**Product:** flanged ball linear guide block, size 20

**Who and why**
- Builders of routers, small machine tools and handling axes bolt a table to blocks that run on profile rails, usually two rails with two blocks each.
- They buy blocks separately and expect them to fit existing tables and our existing rail.

**Volume and cost**
- 100,000 a year
- Factory cost at most 15 euros, assembled and greased

**Must fit**
- Our rail: 20 mm wide, 17.5 mm high, waist 14.2 mm. Four ball grooves of 2.04 mm radius, centred 10.04 mm from the middle and 9.96 and 16.84 mm above the base, ground for 45 degree contact.
- ISO 12090-1 table face: 30 mm above the rail base, 63 mm wide, four M6 on 53 x 40 mm. Also fastened from below with M5.
- A table shoulder 5 mm high locates one side edge.
- The bed beside the rail stands up 4 mm.
- Nothing may rise above the table face.

**Load and duty**
- Static: 20 kN down, 10 kN lifting, 10 kN sideways
- Life: 5,000 km at 3 kN mean load
- Travel up to 3 m

**Size and mass**
- At most 90 mm along the rail, grease fitting aside
- At most 0.45 kg

**Environment and service**
- Chips, wood dust and coolant mist from the ends and from below; up to 70 °C
- Seal drag at most 5 N
- Greased by hand gun on a DIN 71412 cone head. Users may move the feed to either end, either side or through the table.
- Shipped without a rail: no ball may drop out in handling.

# The design

Sizes use y from the rail's middle and z from the block's underside.

**1. What the rail and the table already settle**

- The table face is 30 mm above the rail base. I put the underside at 4.6 mm, clear of the 4 mm bed, which leaves 25.4 mm of height.
- The rail's grooves fix four rows at 45 degrees. A stock 3.969 mm ball gives a groove ratio of 2.04 / 3.969 = 0.514, a close fit that spreads the contact. The balls lie at y = ±10, z = 5.4 and 12.2.
- The screws from below need 9.5 mm seats on 40 mm centres, so the body must exceed 49.5 mm. I make it 50.5 mm.

**2. Balls that circulate**

A caged row that doesn't circulate is simpler, but its cage moves half the travel. At 3 m the row would need 1.5 m of extra length, against a limit of 90 mm. So the balls circulate: 31 in each of four circuits that have room for 32. The missing ball keeps a circuit from jamming.

**3. Enough balls for 20 kN**

- At the worst position, 11 balls per row lie clear of the eased raceway ends. Two rows take a downward load: 20,000 / (22 x 0.707) = 1,286 N a ball.
- I estimate about 3,700 MPa of contact pressure there, against a limit of 4,200 MPa.
- I rate the block at 27.76 kN. That gives 1,785 N a ball and an estimated 4,160 MPa.

**4. Return ways inside the legs**

Tubes outside the legs would stand where the M5 heads go, from y = 21.75 outward. Bores through the legs end at y = 20.1 and leave 1.6 mm of wall beside the screw seats. They are 4.4 mm wide, 0.43 mm more than a ball.

Each circuit is tilted 8 degrees from level. Untilted, the two bores of a leg would have 2.4 mm between them, too little for the M2.5 screw that holds the cap. Tilted, the screw hole has 1.1 mm of steel on each side, behind the flared mouths of the bores.

**5. A steel body that resists opening**

Lift is the hard case for the bridge, because the balls push the legs apart while the table screws pull the flanges up. With 5 kN on each side, the moment is 5 kN x (16.5 + 14.6) mm = 156 N m. The thinnest bridge is 9.2 x 50.5 mm, section modulus 712 mm³, so the bending stress is about 220 MPa. With 20 kN down spread over the middle land alone, where the bridge is 10 mm thick, it is about 190 MPa.

The raceways must be hard and the core tough, so I choose case-hardening steel 20MnCr5. Milled from solid, a 0.63 kg block would become a body of about 0.34 kg. At this volume and cost aim, forging close to the section wins. The legs slope from y = 21.3 at the foot to 24.5 at the flange, which lets them leave the die.

**6. Turning the balls at the ends**

- A one-piece end with closed U-turns can't leave a mould. I split each end into a cap, which holds the outer walls of the turns and opens toward the body, and two small guides that form the inner walls.
- Caps and guides are moulded in acetal, which slides well against steel. A cap has about 5 cm³ of material. In steel, the pair would add some 65 g and take the block past 0.45 kg.
- Two bosses locate each cap in the body with 0.05 mm of play a side, so the balls meet little step.
- Blunt tongues on the cap reach into the rail's grooves and lead the balls out.

**7. Keeping the balls in without a rail**

- Above the rail there is height for an acetal frame. It narrows the upper openings to about 3.6 mm.
- Below, only about 1 mm is free between ball and rail waist. Acetal thin enough to fit would be too soft over 50 mm. A 0.5 mm steel strip fits, 0.15 mm from the ball and 0.35 mm from the waist, and narrows the opening to 3.54 mm.

**8. Closing the ends and the underside**

- Each end has a nitrile lip that follows the rail with 0.2 mm of interference. It is moulded onto a 1 mm steel carrier, which takes the screw heads. Nitrile withstands grease and 70 °C.
- A nitrile lip under each steel strip lies on the rail's foot, which lifts it 0.25 mm. These bottom seals run through both caps and are squeezed 0.1 mm against each end seal, so no gap opens at the corners.

**9. Grease from wherever the user wants it**

- Each cap has an M6 x 0.75 end port. One takes the nipple, the other a plug.
- Blind ports on the sides and top stay shut behind a 0.8 mm wall until the user pierces it. The side ports are cored for tapping. The top seat lies 1.2 mm under the table face and squeezes a 1.5 mm O-ring by 20%.
- A groove in the cap leads grease to each guide, which forks it equally to two turns.
- The 45 degree nipple is rolled 60 degrees from upright, so its head stays 0.2 mm below the table face.

**Making, at 100,000 a year**

- Body: forged, milled, drilled and tapped. The raceways are broached, then the body is case-hardened, blackened and ground on raceways, lands and datum edge.
- Return caps, return guides, upper retainer: injection-moulded acetal.
- Seal carriers and lower retainers: stamped DC01 steel, phosphated so that rubber bonds.
- End seals and bottom seals: nitrile moulded onto those steels.
- Bought: balls, M2.5 pan head screws (four 10 mm, four 16 mm), nipple, plug.

**Assembly**

1. Gauge the body and choose the ball grade, which sets the preload.
2. Lay greased balls in the first cap's turns and press in its guides.
3. Screw on this cap, then its end seal.
4. Slide in the upper retainer and the lower retainers with their seals.
5. Put in a dummy rail and feed counted balls into raceways and return bores.
6. Fit the second cap and its end seal in the same way.
7. Screw in nipple and plug, grease, and check height and drag on a master rail.

The M2.5 screws get only 0.1 N m, because acetal creeps. A locking coat holds them.

**Check against the brief**

- Rail and table face: met. 30 mm high, 63 mm wide, M6 on 53 x 40 mm, M5 seats below.
- Table shoulder: met. The datum edge is 7 mm high, including a 1 mm chamfer, against a 5 mm shoulder.
- Bed: met, 4.6 mm against 4.
- Nothing above the table face: to be tested at the nipple. At its set angle it lies 0.2 mm below, but 3 degrees of roll toward upright would use that up. If fitters and users can't hold it that closely, the set angle must go to 70 degrees, which leaves about 1 mm.
- Static loads: to be tested. By the sums above, the nominal body stress is low for a hardened core, which yields above 500 MPa, and the sideways case is milder, with about 10 kN x 11.2 mm = 112 N m on the bridge. Peaks at the 1 mm inside corners and the contact pressure need a test.
- Life: to be tested. An estimated dynamic rating of 17.75 kN, read cautiously as a 50 km rating, gives (17.75 / 3)³ x 50 = about 10,000 km.
- Travel: met; the circuits are endless.
- Length: met, 78 mm over seal and plug against 90.
- Mass: met. About 0.34 kg of body, 0.03 of balls and under 0.05 of all else make less than 0.42 kg, against 0.45.
- Sealing and 70 °C: to be tested.
- Drag: to be tested; estimated 2.7 to 3.3 N.
- Grease feeds: met at both ends, where the table leaves room for the gun's coupler. Side and top feeds are to be tested; both need piercing, and the side ports tapping. They also need a second plug for the end port that the nipple leaves, which isn't in the model yet.
- Ball retention: to be tested. The lower strip catches a ball by 0.43 mm, of which plays and tolerances can take about 0.3. The upper frame catches it by 0.36 mm, and the caps by less, under 0.3 mm at the widest opening. Both edges of the caps' opening are in one moulding, so plays between parts don't widen it.
- Cost: not costed. Blank, machining, moulding, bought parts and assembly have yet to be priced and added up against 15 euros. The forged blank, moulded ends, stamped steels and stock balls and screws serve it.

**Weak spots I accept**

- The contact lines cross inside the rail, so each row has only a 4.67 mm lever against roll. At rated ball load that is 2 x 19.6 kN x 4.67 mm = about 180 N m. An overhung table needs two rails.
- The nipple feeds only its own cap's turns directly; the balls carry grease to the far end.
- The sealing lips are 0.7 to 0.8 mm thick. Thinner ones would drag less.

design.py (build123d, millimetres) builds the pieces and their assembly, and ends with product, the parts list, where each made piece names the folder of its shop programs. Its other words: bodies: what moves as one, the first standing still; joins: how the copies of a body hold; joints: a tree, each at 0 in the pose drawn; order: each copy with the way it comes from, and how far; show: about six seconds of the product at work; part_of: the larger machine; carries: the load of its use; yearly: how many are made in a year; spec: the ratings, loads, sizes and flows of such a product.

FILE: design.py
"""Flanged ball carriage for a 20 mm profile rail. The rail runs along x; z = 0 is the carriage's underside."""
import itertools
import math

from build123d import *


# The size 20 rail that it runs on: width and mounted height follow ISO 12090-1, the section is the maker's own
RAIL_W, RAIL_H, RAIL_WAIST = 20, 17.5, 14.2
RAIL_FOOT, RAIL_NECK, RAIL_HEAD = 4.2, (6, 9.6), (10.7, 15.5)  # heights of the foot's edge, the waist and the head's side
MOUNTED_H, GAP = 30, 4.6  # top and underside of the carriage above the rail's base
HEIGHT, RAIL_TOP = MOUNTED_H - GAP, RAIL_H - GAP
STATIC_RATING = 27760  # newtons

# Ball circuits
BALL_D, GROOVE_R, CONTACT = 3.969, 2.04, 45  # the maker sets the preload by the balls' grade, in steps of microns
ROW_Z, ROW_PITCH = 8.8, 6.8  # middle between the two rows, and their distance
WAY_D, TURN_R, SPLAY = 4.4, 4, 8  # return way, turn radius, each circuit's tilt from level
BALL_PITCH, IN_ROW, IN_TURN, EMPTY = 4, 13, 3, 3  # places in a straight row and in a turn, and the one that stays empty
ROW_L, TURN_PITCH = IN_ROW * BALL_PITCH, 180 / IN_TURN
TURN_Y = RAIL_W / 2 + TURN_R * math.cos(math.radians(SPLAY))
TURN_RISE = ROW_PITCH / 2 + TURN_R * math.sin(math.radians(SPLAY))

# Body
LENGTH, WIDTH, FLANGE_T = 50.5, 63, 10
EDGE, LOW_EDGE, BREAK = 1, 1.5, 0.3  # chamfers over and under the flange's edge, and round the ends
LAND_W, OUTER_LAND_Y, RECESS = 10, 21.5, 0.8
FLANGE_Z, RECESS_Z = HEIGHT - FLANGE_T, HEIGHT - RECESS
DATUM_H, DATUM_RELIEF = 7, 0.5
LEG_FOOT_Y, LEG_ROOT_Y = 21.3, 24.5
ROOT_R = 1  # inside corners are round for the die and the cutter
CHANNEL_Y, CEILING, REBATE_Y, REBATE_H = 9.9, 15.4, 16, 1.8  # the raceways run 47 degrees past the contact to this wall
RELIEF_Y = 10.3  # the wall between two raceways stands back from the rail's side
BOLT_X, BOLT_Y, BOLT_D, BOLT_SINK = 40, 53, 6, 7.5  # table face of a size 20 flanged carriage, ISO 12090-1
SPOT_D, SPOT_T = 9.5, 9.5  # seat for an M5 head, and the flange left over it
TURN_X = (ROW_L - LENGTH) / 2  # the turns start this far inside the caps
MOUTH_D = 4.8  # lead-in of raceways, return bores and turns
CROWN, CROWN_L = 0.01, 3  # each raceway's ends are ground deeper, to ease the balls in; it is drawn straight
SCREW_D, SCREW_HOLE, HEAD_ROOM, LEG_SCREW_Y = 2.5, 2.7, 5.4, 18.5  # ISO 7045 M2.5
CAP_SCREW_L, END_SCREW_L = 10, 16
BRIDGE_SCREW_Y, BRIDGE_SCREW_Z, TAP_DEPTH = 8, 20.3, 8.5
SOCKET_D, SOCKET_DEPTH, BOSS_H = 4.6, 2.8, 2.6  # the cap's bosses find their sockets before the retainers' tabs find their slots
LEAD_IN = 0.25  # of sockets, bosses, slots and guides

# Return cap and return guide
CAP_T, CAP_W, CAP_H, DRAFT = 10, 42, 24, 0.6
PAD_W, PAD_H, RING_D, RING_DEPTH = 10, 0.7, 7.5, 0.5  # the table squeezes a 4.5 x 1.5 O-ring on this seat
PORT_Z, PORT_D, PORT_PITCH = HEIGHT - 6, 6, 0.75  # M6 x 0.75 grease port
SIDE_PORT_X, SIDE_PORT_D, SIDE_PORT_DEPTH = 6, 5.3, 6  # core hole of the same thread
LABEL_X, LABEL_Z, LABEL_W, LABEL_H, LABEL_DEPTH = 5.3, 7.5, 4, 11.5, 0.3
RAIL_PLAY, FIT, CLOSE_FIT, HEAD_SEAT = 0.25, 0.1, 0.05, 4  # the fits are the play on each side of a boss or tab
NOSE_X, NOSE_H = 4.2, 7.5  # the scoop tongues are cut back to blunt noses
WELL_D, PIERCE_T, DUCT_Z, DUCT_W, DUCT_DEPTH = 2, 0.8, 16.75, 1.2, 1  # grease ways, and the wall that shuts an unused port
TOP_PORT_X, WELL_Y = CAP_T / 2, CAP_W / 2 - SIDE_PORT_DEPTH - PIERCE_T - WELL_D / 2
CORING_Y, CORING_W, CORING_H, CORING_DEPTH = 15.6, 8, 14, 2
CORE_PINS, CORE_PIN_D = [(4.4, 15.5), (8, 15.3), (13.4, ROW_Z)], 1.8
GUIDE_R, GUIDE_GRIP, JET_D, FORK_L = 2.3, 0.02, 1, 6  # the guide is GUIDE_GRIP larger than its seat all round

# End seal and its carrier
SEAL_T, SEAL_INSET, NOTCH_W = 2.75, 0.1, 10
PIP_Y, PIP_Z, PIP_D, PROUD = 15.6, 14, 2, 0.75  # pips and lip stand proud of the seal's face
LIP_X, LIP_GRIP, LIP_TIP = 1.5, 0.2, 0.35  # the lip stands free from LIP_X, and the rail bends its edge back by LIP_GRIP
LIP_ROOM, LIP_ROOT, LIP_FACE = 0.25, 1, 0.75  # from the rail to its root, inside and outside, and to where its bevel starts
LIP_RELIEF = 1.7  # from the rail to the rim of the groove round the lip
CARRIER_T, RIM, PORT_HOLE = 1, 0.8, 6.2

# Retainers and bottom seal
KEEP_R, END_PLAY, TAB_L = 2.15, 0.3, 2.5  # the frame's edge follows the balls at KEEP_R
FRAME_W, FRAME_TOP, FRAME_BAR, FRAME_TAB_W, FRAME_TAB_T = 18.4, CEILING - FIT, 4, 8, 1
STRIP_T, STRIP_BEND, STRIP_TOP, STRIP_TAB_W = 0.5, 0.5, 4.8, 2.5
STRIP_IN, STRIP_OUT, TAIL_IN, TAIL_OUT = 7.45, REBATE_Y - ROOT_R, 9, 11.4  # the tails back the seal through both caps
WIPER_Y, WIPER_BEVEL = 8.15, 0.9  # the lip's edge, which the rail's foot lifts by about 0.25
WIPER_ROOT_Y, WIPER_T, SOLE_Z, BOND_W = 10.6, 0.7, 0.15, 3
KEEP_L, STRIP_Z, STRIP_TAB_Y = LENGTH - 2 * END_PLAY, REBATE_H - STRIP_T, STRIP_OUT - STRIP_TAB_W / 2

# Grease nipple and port plug
STUB_L, FEED_D = 5.5, 3  # thread length of DIN 71412
NIPPLE_AF, NIPPLE_HEX, ELBOW_D, KNEE = 8, 4.5, 7.8, 7.8
NIPPLE_BEND, COLLAR_AF, COLLAR_AT, COLLAR_H = 45, 7, 2, 1.8
NIPPLE_ROLL = 60  # from straight up: the head stays below the face that the table seats on
PLUG_D, PLUG_H = 8, 3

SIDES = (1, -1)
HALVES = LOADED, BACK = [Rot(0, 0, a) for a in (0, 180)]
ON_BASE, HANGING = (Align.CENTER, Align.CENTER, Align.MIN), (Align.CENTER, Align.CENTER, Align.MAX)
LEG_SCREWS = [(s * LEG_SCREW_Y, ROW_Z) for s in SIDES]
BRIDGE_SCREWS = [(s * BRIDGE_SCREW_Y, BRIDGE_SCREW_Z) for s in SIDES]
ROWS = [(s * RAIL_W / 2, ROW_Z + k * ROW_PITCH / 2) for s in SIDES for k in SIDES]
BORES = [(s * (2 * TURN_Y - RAIL_W / 2), ROW_Z + k * (2 * TURN_RISE - ROW_PITCH / 2)) for s in SIDES for k in SIDES]
# The body's groove and the rail's are each centred behind the ball, which so touches both at the contact angle, without play.
OFF_Y, OFF_Z = ((GROOVE_R - BALL_D / 2) * f(math.radians(CONTACT)) for f in (math.cos, math.sin))
GROOVES, RAIL_GROOVES = ([(s * (RAIL_W / 2 + way * OFF_Y), ROW_Z + k * (ROW_PITCH / 2 + way * OFF_Z)) for s in SIDES for k in SIDES]
                         for way in (-1, 1))
# Each circuit's middle: x along the rail, y from the loaded row to the return row.
CIRCUITS = [Pos(0, s * TURN_Y, ROW_Z + k * TURN_RISE) * Rot(90 - s * (90 - k * SPLAY), 0, 0) for s in SIDES for k in SIDES]


def rail_section(play, grooved=True):
    """The rail's section, grown by play."""
    side, waist = RAIL_W / 2, RAIL_WAIST / 2
    half = [(0, 0), (side, 0), (side, RAIL_FOOT), *[(waist, h) for h in RAIL_NECK], *[(side, h) for h in RAIL_HEAD], (waist, RAIL_H), (0, RAIL_H)]
    with BuildSketch() as section:
        Polygon(*[(y, h - GAP) for y, h in half], align=None)
        mirror(about=Plane.YZ)
        if grooved:
            with Locations(*RAIL_GROOVES):
                Circle(GROOVE_R, mode=Mode.SUBTRACT)
        offset(amount=play, kind=Kind.INTERSECTION)
    return section.sketch


def rail_taper(*stations):
    """A solid through the rail's section, grown by a play at each x."""
    with BuildPart() as taper:
        for x, play in stations:
            with BuildSketch(Plane.YZ.offset(x)):
                add(rail_section(play))
        loft(ruled=True)
    return taper.part


def end_outline(inset=0):
    """The outline that cap, seal and carrier share."""
    with BuildSketch() as outline:
        with Locations((0, CAP_H / 2)):
            Rectangle(CAP_W - 2 * inset, CAP_H - 2 * inset)
        chamfer(outline.vertices().group_by(Axis.Y)[-1], EDGE)
    return outline.sketch


def body_section():
    side = WIDTH / 2
    roots = [(CHANNEL_Y, CEILING), (REBATE_Y, REBATE_H), (LEG_ROOT_Y, FLANGE_Z), (OUTER_LAND_Y - RECESS, RECESS_Z), (LAND_W / 2 + RECESS, RECESS_Z)]
    with BuildSketch() as section:
        Polygon((0, CEILING), (CHANNEL_Y, CEILING), (CHANNEL_Y, REBATE_H), (REBATE_Y, REBATE_H), (REBATE_Y, 0),
                (LEG_FOOT_Y, 0), (LEG_ROOT_Y, FLANGE_Z), (side - LOW_EDGE, FLANGE_Z), (side, FLANGE_Z + LOW_EDGE),
                (side, HEIGHT - EDGE), (side - EDGE, HEIGHT), (OUTER_LAND_Y, HEIGHT), (OUTER_LAND_Y - RECESS, RECESS_Z),
                (LAND_W / 2 + RECESS, RECESS_Z), (LAND_W / 2, HEIGHT), (0, HEIGHT), align=None)
        fillet([section.vertices().sort_by_distance(root)[0] for root in roots], ROOT_R)
        mirror(about=Plane.YZ)
        with Locations((DATUM_RELIEF - side, HEIGHT - DATUM_H)):  # relief under the datum edge
            RectangleRounded(FLANGE_T, FLANGE_T, ROOT_R, align=Align.MAX, mode=Mode.SUBTRACT)
        with Locations(*GROOVES):  # raceways
            Circle(GROOVE_R, mode=Mode.SUBTRACT)
        with Locations((0, ROW_Z)):
            Rectangle(2 * RELIEF_Y, ROW_PITCH, mode=Mode.SUBTRACT)
    return section.sketch


def make_body():
    with BuildPart() as body:
        with BuildSketch(Plane.YZ):
            add(body_section())
        extrude(amount=LENGTH / 2, both=True)
        ends = body.edges().group_by(Axis.X)
        chamfer([e for e in ends[0] + ends[-1] if e.center().Z > CEILING + ROOT_R or abs(e.center().Y) > LEG_FOOT_Y], BREAK)
        for s in SIDES:
            with Locations(Plane(origin=(s * LENGTH / 2, 0, 0), x_dir=(0, s, 0), z_dir=(s, 0, 0))):
                with Locations(*BORES):
                    CounterSinkHole(WAY_D / 2, MOUTH_D / 2, LENGTH, 90)
                with Locations(*GROOVES):
                    CounterSinkHole(BALL_D / 4, MOUTH_D / 2, BALL_D, 90)
                with Locations(*LEG_SCREWS):
                    Hole(SCREW_D / 2, TAP_DEPTH)
                with Locations(*BRIDGE_SCREWS):
                    Hole(SCREW_D / 2, TAP_DEPTH)
                    CounterSinkHole(SOCKET_D / 2, SOCKET_D / 2 + LEAD_IN, SOCKET_DEPTH, 90)
        with Locations((0, 0, HEIGHT)), GridLocations(BOLT_X, BOLT_Y, 2, 2):
            CounterSinkHole(BOLT_D / 2, BOLT_SINK / 2, FLANGE_T, 90)
        with BuildSketch(), GridLocations(BOLT_X, BOLT_Y, 2, 2):
            Circle(SPOT_D / 2)
        extrude(amount=HEIGHT - SPOT_T, mode=Mode.SUBTRACT)
    return body.part


def bend_plan(radius):
    """A half round about a turn's axis, run out to the body's end face."""
    with BuildSketch() as plan:
        SlotCenterToCenter(2 * TURN_X, 2 * radius)
        split(bisect_by=Plane.YZ)
    return plan.sketch


def ball_way(*flared):
    """The room that the balls need in a turn, flared at the return bore (1) and at the raceway (-1) if named."""
    with BuildPart() as way:
        with BuildSketch(Plane.YZ), GridLocations(2 * TURN_R, 0, 2, 1):
            Circle(WAY_D / 2)
        extrude(amount=TURN_X)
        with Locations(Plane.YZ), Locations(*[(s * TURN_R, 0) for s in flared]):
            Cone(MOUTH_D / 2, WAY_D / 2, TURN_X, align=ON_BASE)
        with BuildSketch(Plane.YZ.offset(TURN_X)), Locations((-TURN_R, 0)):
            Circle(WAY_D / 2)
        revolve(axis=Axis((TURN_X, 0, 0), (0, 0, 1)), revolution_arc=180)
    return way.part


def cap_blank():
    """The cap's drafted outside, from its face on the body at x = 0."""
    with BuildPart() as blank:
        with BuildSketch(Plane.YZ):
            add(end_outline())
            with Locations((0, CAP_H)):
                Trapezoid(PAD_W, PAD_H, 45, align=(Align.CENTER, Align.MIN))
        extrude(amount=CAP_T, taper=DRAFT)
    return blank.part


def cap_ways():
    """The hollows that open toward the body: rail way, turns, guide seats, slots and grease ways"""
    with BuildPart() as turn:
        add(ball_way(1))
        with BuildSketch():
            add(bend_plan(TURN_R))
        extrude(amount=WAY_D / 2, both=True)
    with BuildPart() as ways:
        add(rail_taper((0, RAIL_PLAY + CAP_T * math.tan(math.radians(DRAFT))), (CAP_T, RAIL_PLAY)))  # leaves the scoop tongues
        with BuildSketch(Plane.YZ.offset(NOSE_X)), Locations((0, ROW_Z)):  # a ball climbs the turn's wall beside the nose before it gets there
            Rectangle(RAIL_W + 2 * RAIL_PLAY, NOSE_H)
        extrude(amount=-NOSE_X, taper=-DRAFT)
        with Locations(*CIRCUITS):
            add(turn.part)
        with BuildSketch(Plane.XY.offset(ROW_Z)), GridLocations(0, 2 * TURN_Y, 1, 2):
            add(bend_plan(GUIDE_R))
        extrude(amount=TURN_RISE, both=True)
        with BuildSketch(Plane.YZ), Locations((0, FRAME_TOP - FRAME_TAB_T / 2)):
            Rectangle(FRAME_TAB_W + 2 * FIT, FRAME_TAB_T + 2 * FIT)
        extrude(amount=TAB_L)
        for s in SIDES:  # slots that close from a lead-in down to the steel tabs' own thickness
            for x, play in ((0, LEAD_IN), (2 * LEAD_IN, CLOSE_FIT / 2), (TAB_L, 0)):
                with BuildSketch(Plane.YZ.offset(x)), Locations((s * STRIP_TAB_Y, STRIP_Z + STRIP_T / 2)):
                    Rectangle(STRIP_TAB_W + 2 * (CLOSE_FIT + play), STRIP_T + 2 * play)
            loft(ruled=True)
        with BuildSketch(Plane.YZ.offset(CAP_T)):  # rebates for the lower retainers' tails
            Rectangle(2 * (TAIL_OUT + FIT), 2 * REBATE_H)
        extrude(amount=-CAP_T, taper=-DRAFT)
        with BuildSketch(Plane.YZ):
            with Locations((0, DUCT_Z)):
                Rectangle(2 * TURN_Y, DUCT_W)
            with Locations((0, DUCT_Z + DUCT_W / 2)), GridLocations(2 * TURN_Y, 0, 2, 1):
                Rectangle(DUCT_W, WAY_D, align=(Align.CENTER, Align.MAX))
        extrude(amount=DUCT_DEPTH)
        with BuildSketch(Plane.YZ), Locations((0, PORT_Z)), GridLocations(2 * WELL_Y, 0, 2, 1):
            SlotOverall(PORT_D, WELL_D, rotation=90)  # behind the side port's piercing wall
        extrude(amount=SIDE_PORT_X + WELL_D / 2, taper=DRAFT)
        with BuildSketch(Plane.YZ), Locations((0, PORT_Z)):  # the chamber ahead of the stub rises to the top port's piercing wall
            Circle(PORT_HOLE / 2)
            Rectangle(WELL_D, CAP_H + PAD_H - RING_DEPTH - PIERCE_T - PORT_Z, align=(Align.CENTER, Align.MIN))
        extrude(amount=TOP_PORT_X)
    return ways.part


def cap_side_hollows():
    """The blind port and the label field of the +y side."""
    side = Plane.XZ.offset(-CAP_W / 2)
    with BuildPart() as hollows:
        with BuildSketch(side), Locations((SIDE_PORT_X, PORT_Z)):
            Circle(SIDE_PORT_D / 2)
        extrude(amount=SIDE_PORT_DEPTH, taper=DRAFT)
        with BuildSketch(side), Locations((SIDE_PORT_X, PORT_Z)):
            Circle(SIDE_PORT_D / 2 + BREAK)
        extrude(amount=2 * BREAK, taper=45)
        with BuildSketch(side), Locations((LABEL_X, LABEL_Z)):
            Rectangle(LABEL_W, LABEL_H)
        extrude(amount=LABEL_DEPTH)
    return hollows.part


def make_return_cap():
    with BuildPart() as cap:
        add(cap_blank())
        add(cap_ways(), mode=Mode.SUBTRACT)
        add(cap_side_hollows(), mode=Mode.SUBTRACT)
        mirror(cap_side_hollows(), about=Plane.XZ, mode=Mode.SUBTRACT)
        with Locations((TOP_PORT_X, 0, CAP_H + PAD_H)):  # seat of the top port's O-ring
            Hole(RING_D / 2, RING_DEPTH)
        with BuildSketch(Plane.YZ), Locations(*BRIDGE_SCREWS):  # locating bosses
            Circle(SOCKET_D / 2 - CLOSE_FIT)
        extrude(amount=-BOSS_H)
        chamfer(cap.edges().group_by(Axis.X)[0], LEAD_IN)
        with Locations(Plane.YZ.offset(CAP_T)):
            with Locations((0, PORT_Z)):
                Hole(PORT_D / 2)
            with Locations(*BRIDGE_SCREWS):
                Hole(SCREW_HOLE / 2)
        with BuildSketch(Plane.YZ), Locations(*LEG_SCREWS):
            Circle(SCREW_HOLE / 2)
        extrude(amount=CAP_T, taper=-DRAFT, mode=Mode.SUBTRACT)
        with BuildSketch(Plane.YZ.offset(HEAD_SEAT)):  # room for the bridge screws' heads, and coring
            with Locations(*BRIDGE_SCREWS):
                Circle(HEAD_ROOM / 2)
            with Locations(*[(s * y, z) for s in SIDES for y, z in CORE_PINS]):
                Circle(CORE_PIN_D / 2)
        extrude(amount=CAP_T, taper=-DRAFT, mode=Mode.SUBTRACT)
        with BuildSketch(Plane.YZ.offset(CAP_T)):  # coring behind the turns
            with Locations((0, ROW_Z)), GridLocations(2 * CORING_Y, 0, 2, 1):
                RectangleRounded(CORING_W, CORING_H, 1)
            with Locations(*LEG_SCREWS):
                Circle(HEAD_ROOM / 2, mode=Mode.SUBTRACT)
        extrude(amount=-CORING_DEPTH, mode=Mode.SUBTRACT)
    return cap.part


def make_return_guide():
    """The inner wall of both turns of one leg. Grease runs down its back, through its middle, and forks equally to the two turns."""
    turns = {k: Plane(Pos(0, 0, k * TURN_RISE) * Rot(k * SPLAY, 0, 0)) for k in SIDES}
    with BuildPart() as guide:
        with BuildSketch():
            add(bend_plan(GUIDE_R + GUIDE_GRIP))
        extrude(amount=TURN_RISE + WAY_D, both=True)
        for k, turn in turns.items():  # both ends seal on the cap's pockets
            split(bisect_by=turn.offset(k * (WAY_D / 2 + GUIDE_GRIP)), keep=Keep.BOTTOM if k > 0 else Keep.TOP)
        chamfer(guide.edges().filter_by(GeomType.ELLIPSE), LEAD_IN)
        with Locations(*turns.values()):
            add(ball_way(*SIDES), mode=Mode.SUBTRACT)
        Box(2 * DUCT_DEPTH, DUCT_W, HEIGHT, mode=Mode.SUBTRACT)
        with Locations(Plane.YZ.offset(TURN_X + GUIDE_R)):
            Hole(JET_D / 2)
            Box(DUCT_W, FORK_L, 2 * DUCT_DEPTH, mode=Mode.SUBTRACT)
    return guide.part


def notches(port_w, screw_w):
    """Open slots from the edge to the grease port and to both end screws."""
    with BuildSketch() as slots:
        with Locations((0, CAP_H)):
            SlotCenterToCenter(2 * (CAP_H - PORT_Z), port_w, rotation=90)
        with Locations((0, ROW_Z)), GridLocations(CAP_W, 0, 2, 1):
            SlotCenterToCenter(CAP_W - 2 * LEG_SCREW_Y, screw_w)
    return slots.sketch


def carrier_outline():
    with BuildSketch() as outline:
        add(end_outline(SEAL_INSET + RIM))
        RectangleRounded(RAIL_W + 2 * LIP_RELIEF, 2 * (RAIL_TOP + LIP_RELIEF), 2, mode=Mode.SUBTRACT)
        add(notches(PORT_HOLE, SCREW_HOLE), mode=Mode.SUBTRACT)
        offset(amount=-CARRIER_T / 2)  # in and out again rounds the corners
        offset(amount=CARRIER_T / 2)
    return outline.sketch


def make_seal_carrier():
    with BuildPart() as carrier:
        with BuildSketch(Plane.YZ):
            add(carrier_outline())
        extrude(amount=CARRIER_T)
    return carrier.part


def wiper_blade(length):
    """A rib, and the long lip that reaches in from it and lies on the rail's foot"""
    top = SOLE_Z + WIPER_T
    with BuildPart() as blade:
        with BuildSketch(Plane.YZ):
            Polygon((WIPER_Y, top), (WIPER_Y, top - LIP_TIP), (WIPER_Y + WIPER_BEVEL, SOLE_Z), (TAIL_OUT, SOLE_Z), (TAIL_OUT, STRIP_Z),
                    (WIPER_ROOT_Y, STRIP_Z), (WIPER_ROOT_Y, top), align=None)
        extrude(amount=length / 2, both=True)
    return blade.part


def seal_opening():
    """Wide behind, and narrowing to the lip's edge. Two ridges carry the bottom seals' blades on to the lip."""
    with BuildPart() as opening:
        add(rail_taper((0, LIP_ROOM), (LIP_X, LIP_ROOM), (SEAL_T + PROUD, -LIP_GRIP)))
        with Locations(*HALVES):
            add(wiper_blade(LENGTH), mode=Mode.SUBTRACT)
    return opening.part


def make_end_seal():
    with BuildPart() as seal:
        with BuildSketch(Plane.YZ):
            add(end_outline(SEAL_INSET))
        extrude(amount=SEAL_T)
        chamfer(seal.edges().group_by(Axis.X)[-1], BREAK)
        with BuildSketch(Plane.YZ.offset(LIP_X)):  # groove that frees the lip
            add(rail_section(LIP_RELIEF, grooved=False))
        extrude(amount=SEAL_T, mode=Mode.SUBTRACT)
        lip = rail_taper((LIP_X, LIP_ROOT), (SEAL_T, LIP_FACE), (SEAL_T + PROUD, LIP_TIP - LIP_GRIP))
        add(split(lip, Plane.XY.offset(SEAL_INSET), mode=Mode.PRIVATE))
        add(seal_opening(), mode=Mode.SUBTRACT)
        with BuildSketch(Plane.YZ.offset(SEAL_T)), Locations((0, PIP_Z)), GridLocations(2 * PIP_Y, 0, 2, 1):
            Circle(PIP_D / 2)
        extrude(amount=PROUD, taper=5)
        with BuildSketch(Plane.YZ.offset(CARRIER_T)):  # nipple and screw heads bear on the bare carrier
            add(notches(NOTCH_W, HEAD_ROOM))
        extrude(amount=SEAL_T + PROUD, mode=Mode.SUBTRACT)
        with BuildSketch(Plane.YZ):
            add(carrier_outline())
            with Locations((0, PORT_Z)):
                Circle(PORT_HOLE / 2)
            with Locations(*LEG_SCREWS):
                Circle(SCREW_HOLE / 2)
        extrude(amount=CARRIER_T, mode=Mode.SUBTRACT)
    return seal.part


def make_upper_retainer():
    """A frame over the rail, whose long edges keep both upper rows in."""
    with BuildPart() as frame:
        with BuildSketch(Plane.YZ):
            with Locations((0, RAIL_TOP)):
                Rectangle(FRAME_W, FRAME_TOP - RAIL_TOP, align=(Align.CENTER, Align.MIN))
            add(rail_section(RAIL_PLAY), mode=Mode.SUBTRACT)
            with Locations(*ROWS):
                Circle(KEEP_R, mode=Mode.SUBTRACT)
        extrude(amount=KEEP_L / 2, both=True)
        with Locations((0, 0, FRAME_TOP)):
            Box(KEEP_L + 2 * TAB_L, FRAME_TAB_W, FRAME_TAB_T, align=HANGING)
        tips = frame.edges().group_by(Axis.X)
        chamfer([e for e in tips[0] + tips[-1] if e.center().Z < FRAME_TOP - FIT], 2 * LEAD_IN)
        window = (KEEP_L - 3 * FRAME_BAR) / 2
        with BuildSketch(), GridLocations(window + FRAME_BAR, 0, 2, 1):
            RectangleRounded(window, FRAME_W - 2 * FRAME_BAR, 1.5)
        extrude(amount=FRAME_TOP, mode=Mode.SUBTRACT)
    return frame.part


def make_lower_retainer():
    """A steel angle: its upright edge keeps the lower balls in, its tabs sit tight in the caps, and foot and tails carry the bottom seal."""
    with BuildPart() as strip:
        with BuildSketch(Plane.YZ) as angle:
            Polygon((STRIP_IN, STRIP_Z), (STRIP_OUT, STRIP_Z), (STRIP_OUT, REBATE_H), (STRIP_IN + STRIP_T, REBATE_H),
                    (STRIP_IN + STRIP_T, STRIP_TOP), (STRIP_IN, STRIP_TOP), align=None)
            fillet(angle.vertices().sort_by_distance((STRIP_IN, STRIP_Z))[0], STRIP_BEND + STRIP_T)
            fillet(angle.vertices().sort_by_distance((STRIP_IN + STRIP_T, REBATE_H))[0], STRIP_BEND)
        extrude(amount=KEEP_L / 2, both=True)
        with BuildSketch(Plane.XY.offset(STRIP_Z)) as ends:
            with Locations((0, STRIP_TAB_Y)):
                Rectangle(KEEP_L + 2 * TAB_L, STRIP_TAB_W)
            chamfer(ends.vertices(), LEAD_IN)
            with Locations((0, (TAIL_IN + TAIL_OUT) / 2)):
                Rectangle(KEEP_L + 2 * CAP_T, TAIL_OUT - TAIL_IN)
        extrude(amount=STRIP_T)
    return strip.part


def make_bottom_seal():
    """Bonded to the steel from end to end, on a wide sole along the body. Its ends are squeezed by the end seals."""
    with BuildPart() as seal:
        add(wiper_blade(LENGTH + 2 * (CAP_T + FIT)))
        with Locations((0, WIPER_ROOT_Y + BOND_W / 2, STRIP_Z)):
            Box(KEEP_L, BOND_W, STRIP_Z - SOLE_Z, align=HANGING)
    return seal.part


def make_ball():
    with BuildPart() as ball:
        Sphere(BALL_D / 2)
    return ball.part


def make_screw(length):
    """ISO 7045 M2.5 pan head."""
    with BuildPart() as screw:
        Cylinder(2.5, 2.1, align=ON_BASE)
        fillet(screw.edges().sort_by(Axis.Z)[-1], 1.1)
        Cylinder(SCREW_D / 2, length, align=HANGING)
        with BuildSketch(Plane.XZ), Locations((0, 2.1)):
            Polygon((-1.4, 0), (-0.4, -1.4), (0.4, -1.4), (1.4, 0), align=None)
        wing = extrude(amount=0.3, both=True, mode=Mode.SUBTRACT)
        add(wing, rotation=(0, 0, 90), mode=Mode.SUBTRACT)
    return screw.part


def make_grease_nipple():
    """DIN 71412 cone head on a 45 degree elbow, M6 x 0.75. The head's passage and the ball's spring are undrawn"""
    head = Plane(Pos(0, 0, KNEE) * Rot(0, NIPPLE_BEND, 0))
    with BuildPart() as nipple:
        Cylinder(NIPPLE_AF / 2 + 1, NIPPLE_HEX, align=ON_BASE)
        chamfer(nipple.edges().sort_by(Axis.Z)[-1], 1.1)
        with BuildSketch():
            RegularPolygon(NIPPLE_AF / 2, 6, major_radius=False)
        extrude(amount=NIPPLE_HEX, mode=Mode.INTERSECT)
        Cylinder(PORT_D / 2, STUB_L, align=HANGING)
        Cylinder(ELBOW_D / 2, KNEE + ELBOW_D / 2, align=ON_BASE)
        fillet(nipple.edges().sort_by(Axis.Z)[-1], ELBOW_D / 2 - 0.2)
        with Locations(head):
            Cylinder(COLLAR_AF / 2 - 0.1, COLLAR_AT, align=ON_BASE)
        with BuildSketch(head.offset(COLLAR_AT)):
            RegularPolygon(COLLAR_AF / 2, 6, major_radius=False)
        extrude(amount=COLLAR_H)
        with BuildSketch(Plane(head.offset(COLLAR_AT + COLLAR_H).location * Rot(90, 0, 0))) as cone:
            Polygon((0, 0), (3.3, 0), (2.4, 0.9), (2.4, 2.2), (3.25, 3), (3.25, 4), (2, 6), (0, 6), align=None)
            fillet([v for v in cone.vertices() if 0 < v.Y < 6], 0.8)
        revolve(axis=Axis(head.origin, head.z_dir))
        with Locations(head.offset(COLLAR_AT + COLLAR_H + 5.3)):
            Sphere(1.2)  # check ball
        with Locations(Pos(0, 0, -STUB_L) * Rot(180, 0, 0)):
            Hole(FEED_D / 2, STUB_L + KNEE)
    return nipple.part


def make_port_plug():
    with BuildPart() as plug:
        Cylinder(PLUG_D / 2, PLUG_H, align=ON_BASE)
        fillet(plug.edges().sort_by(Axis.Z)[-1], 2.2)
        Cylinder(PORT_D / 2, STUB_L, align=HANGING)
        with BuildSketch(Plane.XY.offset(PLUG_H)):
            RegularPolygon(1.5, 6, major_radius=False)
        extrude(amount=-2.5, mode=Mode.SUBTRACT)
    return plug.part


ENDS = [half * Pos(LENGTH / 2, 0, 0) for half in HALVES]
ROW = [Pos(ROW_L / 2 - i * BALL_PITCH, -TURN_R, 0) for i in range(IN_ROW)]
TURN = [Pos(-ROW_L / 2, 0, 0) * Rot(0, 0, -i * TURN_PITCH) * Pos(0, -TURN_R, 0) for i in range(IN_TURN)]
# A circuit's stretches, in the order in which a ball runs them. The circuit is one ball short, so that it cannot jam;
# the gap stands in the return bore, between the train's tail and its head, which are both counted from it.
STRETCHES = {"return tail": (BACK, ROW[EMPTY + 1:]), "in turn": (BACK, TURN), "loaded row": (LOADED, ROW),
             "out turn": (LOADED, TURN), "return head": (BACK, ROW[EMPTY - 1::-1])}
TRAINS = {f"{name} {n}": [circuit * half * place for place in places]
          for n, circuit in enumerate(CIRCUITS, 1) for name, (half, places) in STRETCHES.items()}


def on_end(end, x, y, z):
    return end * Pos(x, y, z) * Rot(0, 90, 0)


if __name__ == "__main__":
    cap, guide, carrier, seal = make_return_cap(), make_return_guide(), make_seal_carrier(), make_end_seal()
    strip, wiper, ball = make_lower_retainer(), make_bottom_seal(), make_ball()
    cap_screw, end_screw = make_screw(CAP_SCREW_L), make_screw(END_SCREW_L)
    face = CAP_T + CARRIER_T
    assembly = Compound(children=[
        Location() * make_body(),  # Body-1
        *[end * cap for end in ENDS],  # Return cap
        *[end * Pos(0, 0, ROW_Z) * Rot(a, 0, 0) * Pos(0, TURN_Y, 0) * guide for end in ENDS for a in (0, 180)],  # Return guide
        *[end * Pos(CAP_T, 0, 0) * carrier for end in ENDS],  # Seal carrier
        *[end * Pos(CAP_T, 0, 0) * seal for end in ENDS],  # End seal
        Location() * make_upper_retainer(),  # Upper retainer-1
        *[half * strip for half in HALVES],  # Lower retainer
        *[half * wiper for half in HALVES],  # Bottom seal
        *[place * ball for places in TRAINS.values() for place in places],  # Ball
        *[on_end(end, HEAD_SEAT, *at) * cap_screw for end in ENDS for at in BRIDGE_SCREWS],  # Cap screw
        *[on_end(end, face, *at) * end_screw for end in ENDS for at in LEG_SCREWS],  # End screw
        on_end(ENDS[1], face, 0, PORT_Z) * Rot(0, 0, 180 + NIPPLE_ROLL) * make_grease_nipple(),  # Grease nipple-1
        on_end(ENDS[0], face, 0, PORT_Z) * make_port_plug(),  # Port plug-1
    ])


def copies(name, first, count):
    return [f"{name}-{first + i}" for i in range(count)]


numbers = itertools.count(1)
BALLS = {train: [f"Ball-{next(numbers)}" for _ in places] for train, places in TRAINS.items()}
STUB = [{"male": True, "d": PORT_D, "pitch": PORT_PITCH, "from": [0, 0, 0], "to": [0, 0, -STUB_L]}]


def circuit_joints(n, circuit):
    """Each stretch moves on by one ball, as the stretches ahead of it make room."""
    ahead = {}
    for name, (half, places) in reversed(STRETCHES.items()):
        run, train = circuit * half, f"{name} {n}"
        if places is TURN:
            move = {"type": "hinge", "at": (run * Pos(-ROW_L / 2, 0, 0)).position, "axis": -Plane(run).z_dir, "range": [0, TURN_PITCH]}
        else:
            move = {"type": "slide", "at": (run * Pos(0, -TURN_R, 0)).position, "axis": -Plane(run).x_dir, "range": [0, BALL_PITCH]}
        yield {"name": train, "on": "carriage", "moves": train, "after": ahead, **move}
        ahead = {**ahead, train: move["range"][1]}


JOINTS = [joint for n, circuit in enumerate(CIRCUITS, 1) for joint in circuit_joints(n, circuit)]


def feed(stretch, order):
    """One ball into each circuit a step, from the nipple's end."""
    return [{"put": list(balls), "from": [-1, 0, 0], "travel": 60} for balls in zip(*(BALLS[f"{stretch} {n}"][::order] for n in range(1, 5)))]


def end_steps(n, way, turn):
    """One cap with its turning balls and guides, then its screws and its seal."""
    return [
        {"group": f"cap {n}", "steps": [  # the pressed-in guides keep the balls in their turns, and grease those at the mouths
            {"put": [f"Return cap-{n}"]},
            *[step | {"from": [-way, 0, 0]} for step in feed(turn, -1)],
            {"put": copies("Return guide", 2 * n - 1, 2), "from": [-way, 0, 0], "travel": 10}]},
        {"put": [f"@cap {n}"], "from": [way, 0, 0], "travel": 15},
        {"put": copies("Cap screw", 2 * n - 1, 2), "from": [way, 0, 0], "travel": 20},
        {"group": f"seal {n}", "steps": [{"put": [f"Seal carrier-{n}"]}, {"put": [f"End seal-{n}"], "from": [way, 0, 0], "travel": 5}]},
        {"put": [f"@seal {n}"], "from": [way, 0, 0], "travel": 10},
        {"put": copies("End screw", 2 * n - 1, 2), "from": [way, 0, 0], "travel": 20}]


product = {
    "name": "Flanged ball carriage for a 20 mm profile rail",
    "yearly": 100000,
    "part_of": "linear guideway of a machine slide",
    "pieces": {
        "Body": {"folder": "body", "material": "case-hardening steel 20MnCr5", "finish": "ground steel"},
        "Return cap": {"folder": "return_cap", "material": "acetal (POM)", "finish": "#08a35c plastic"},
        "Return guide": {"folder": "return_guide", "material": "acetal (POM)", "finish": "black plastic"},
        "Seal carrier": {"folder": "seal_carrier", "material": "steel DC01", "finish": "blackened steel"},  # phosphated
        "End seal": {"folder": "end_seal", "material": "rubber NBR", "finish": "black rubber"},
        "Upper retainer": {"folder": "upper_retainer", "material": "acetal (POM)", "finish": "black plastic"},
        "Lower retainer": {"folder": "lower_retainer", "material": "steel DC01", "finish": "blackened steel"},  # phosphated
        "Bottom seal": {"folder": "bottom_seal", "material": "rubber NBR", "finish": "black rubber"},
        "Ball": {"bought": f"BALL {BALL_D}"},
        # Screws go in at 0.1 N m, which the acetal bears for good; they, nipple and plug have a locking and sealing coat
        "Cap screw": {"bought": f"ISO7045 M{SCREW_D}x{CAP_SCREW_L}", "finish": "blackened steel"},
        "End screw": {"bought": f"ISO7045 M{SCREW_D}x{END_SCREW_L}", "finish": "blackened steel"},
        "Grease nipple": {"bought": "grease nipple M6x0.75, cone head, 45 degrees, with check ball", "material": "brass", "finish": "nickel", "grams": 6, "threads": STUB},
        "Port plug": {"bought": "button head screw plug M6x0.75", "material": "steel", "finish": "blackened steel", "grams": 2, "threads": STUB},
    },
    "bodies": {"carriage": [], **BALLS},
    "joints": JOINTS,
    "show": [{"move": {joint["name"]: joint["range"][end] for joint in JOINTS}, "seconds": 1} for end in (1, 0) * 3],
    "joins": [*[[f"{rubber}-{n}", f"{steel}-{n}", "overmould"] for n in (1, 2)
                for rubber, steel in (("End seal", "Seal carrier"), ("Bottom seal", "Lower retainer"))],
              *[[guide, f"Return cap-{n}", "press"] for n in (1, 2) for guide in copies("Return guide", 2 * n - 1, 2)]],
    "carries": [{"on": ["Body-1"], "newtons": STATIC_RATING}],
    "spec": {
        "size": [None, WIDTH, None], "grams": 400, "mates": [["Body-1", "M6"]],
        "loads": [{"on": "Body-1", "newtons": STATIC_RATING, "way": [0, 0, -1], "at": [0, 0, HEIGHT]}],
        "flows": [{"of": "grease", "in": [-LENGTH / 2 - CAP_T, 0, PORT_Z], "bore": JET_D,
                   "out": [-ROW_L / 2 - GUIDE_R + DUCT_DEPTH / 2, s * TURN_Y, ROW_Z + k * (FORK_L - DUCT_W) / 2]} for s in SIDES for k in SIDES],
    },
    "order": [
        {"put": ["Body-1"]},
        *end_steps(1, 1, "in turn"),
        {"put": ["Upper retainer-1"], "from": [-1, 0, 0], "travel": 60},
        *[step for n in (1, 2) for step in (
            {"group": f"strip {n}", "steps": [{"put": [f"Lower retainer-{n}"]}, {"put": [f"Bottom seal-{n}"], "from": [0, 0, -1], "travel": 5}]},
            {"put": [f"@strip {n}"], "from": [-1, 0, 0], "travel": 60})],
        *feed("loaded row", 1),
        *feed("return tail", -1),
        *feed("return head", 1),
        *end_steps(2, -1, "out turn"),
        {"put": ["Port plug-1"], "from": [1, 0, 0], "travel": 10},
        {"put": ["Grease nipple-1"], "from": [-1, 0, 0], "travel": 10},
    ],
}
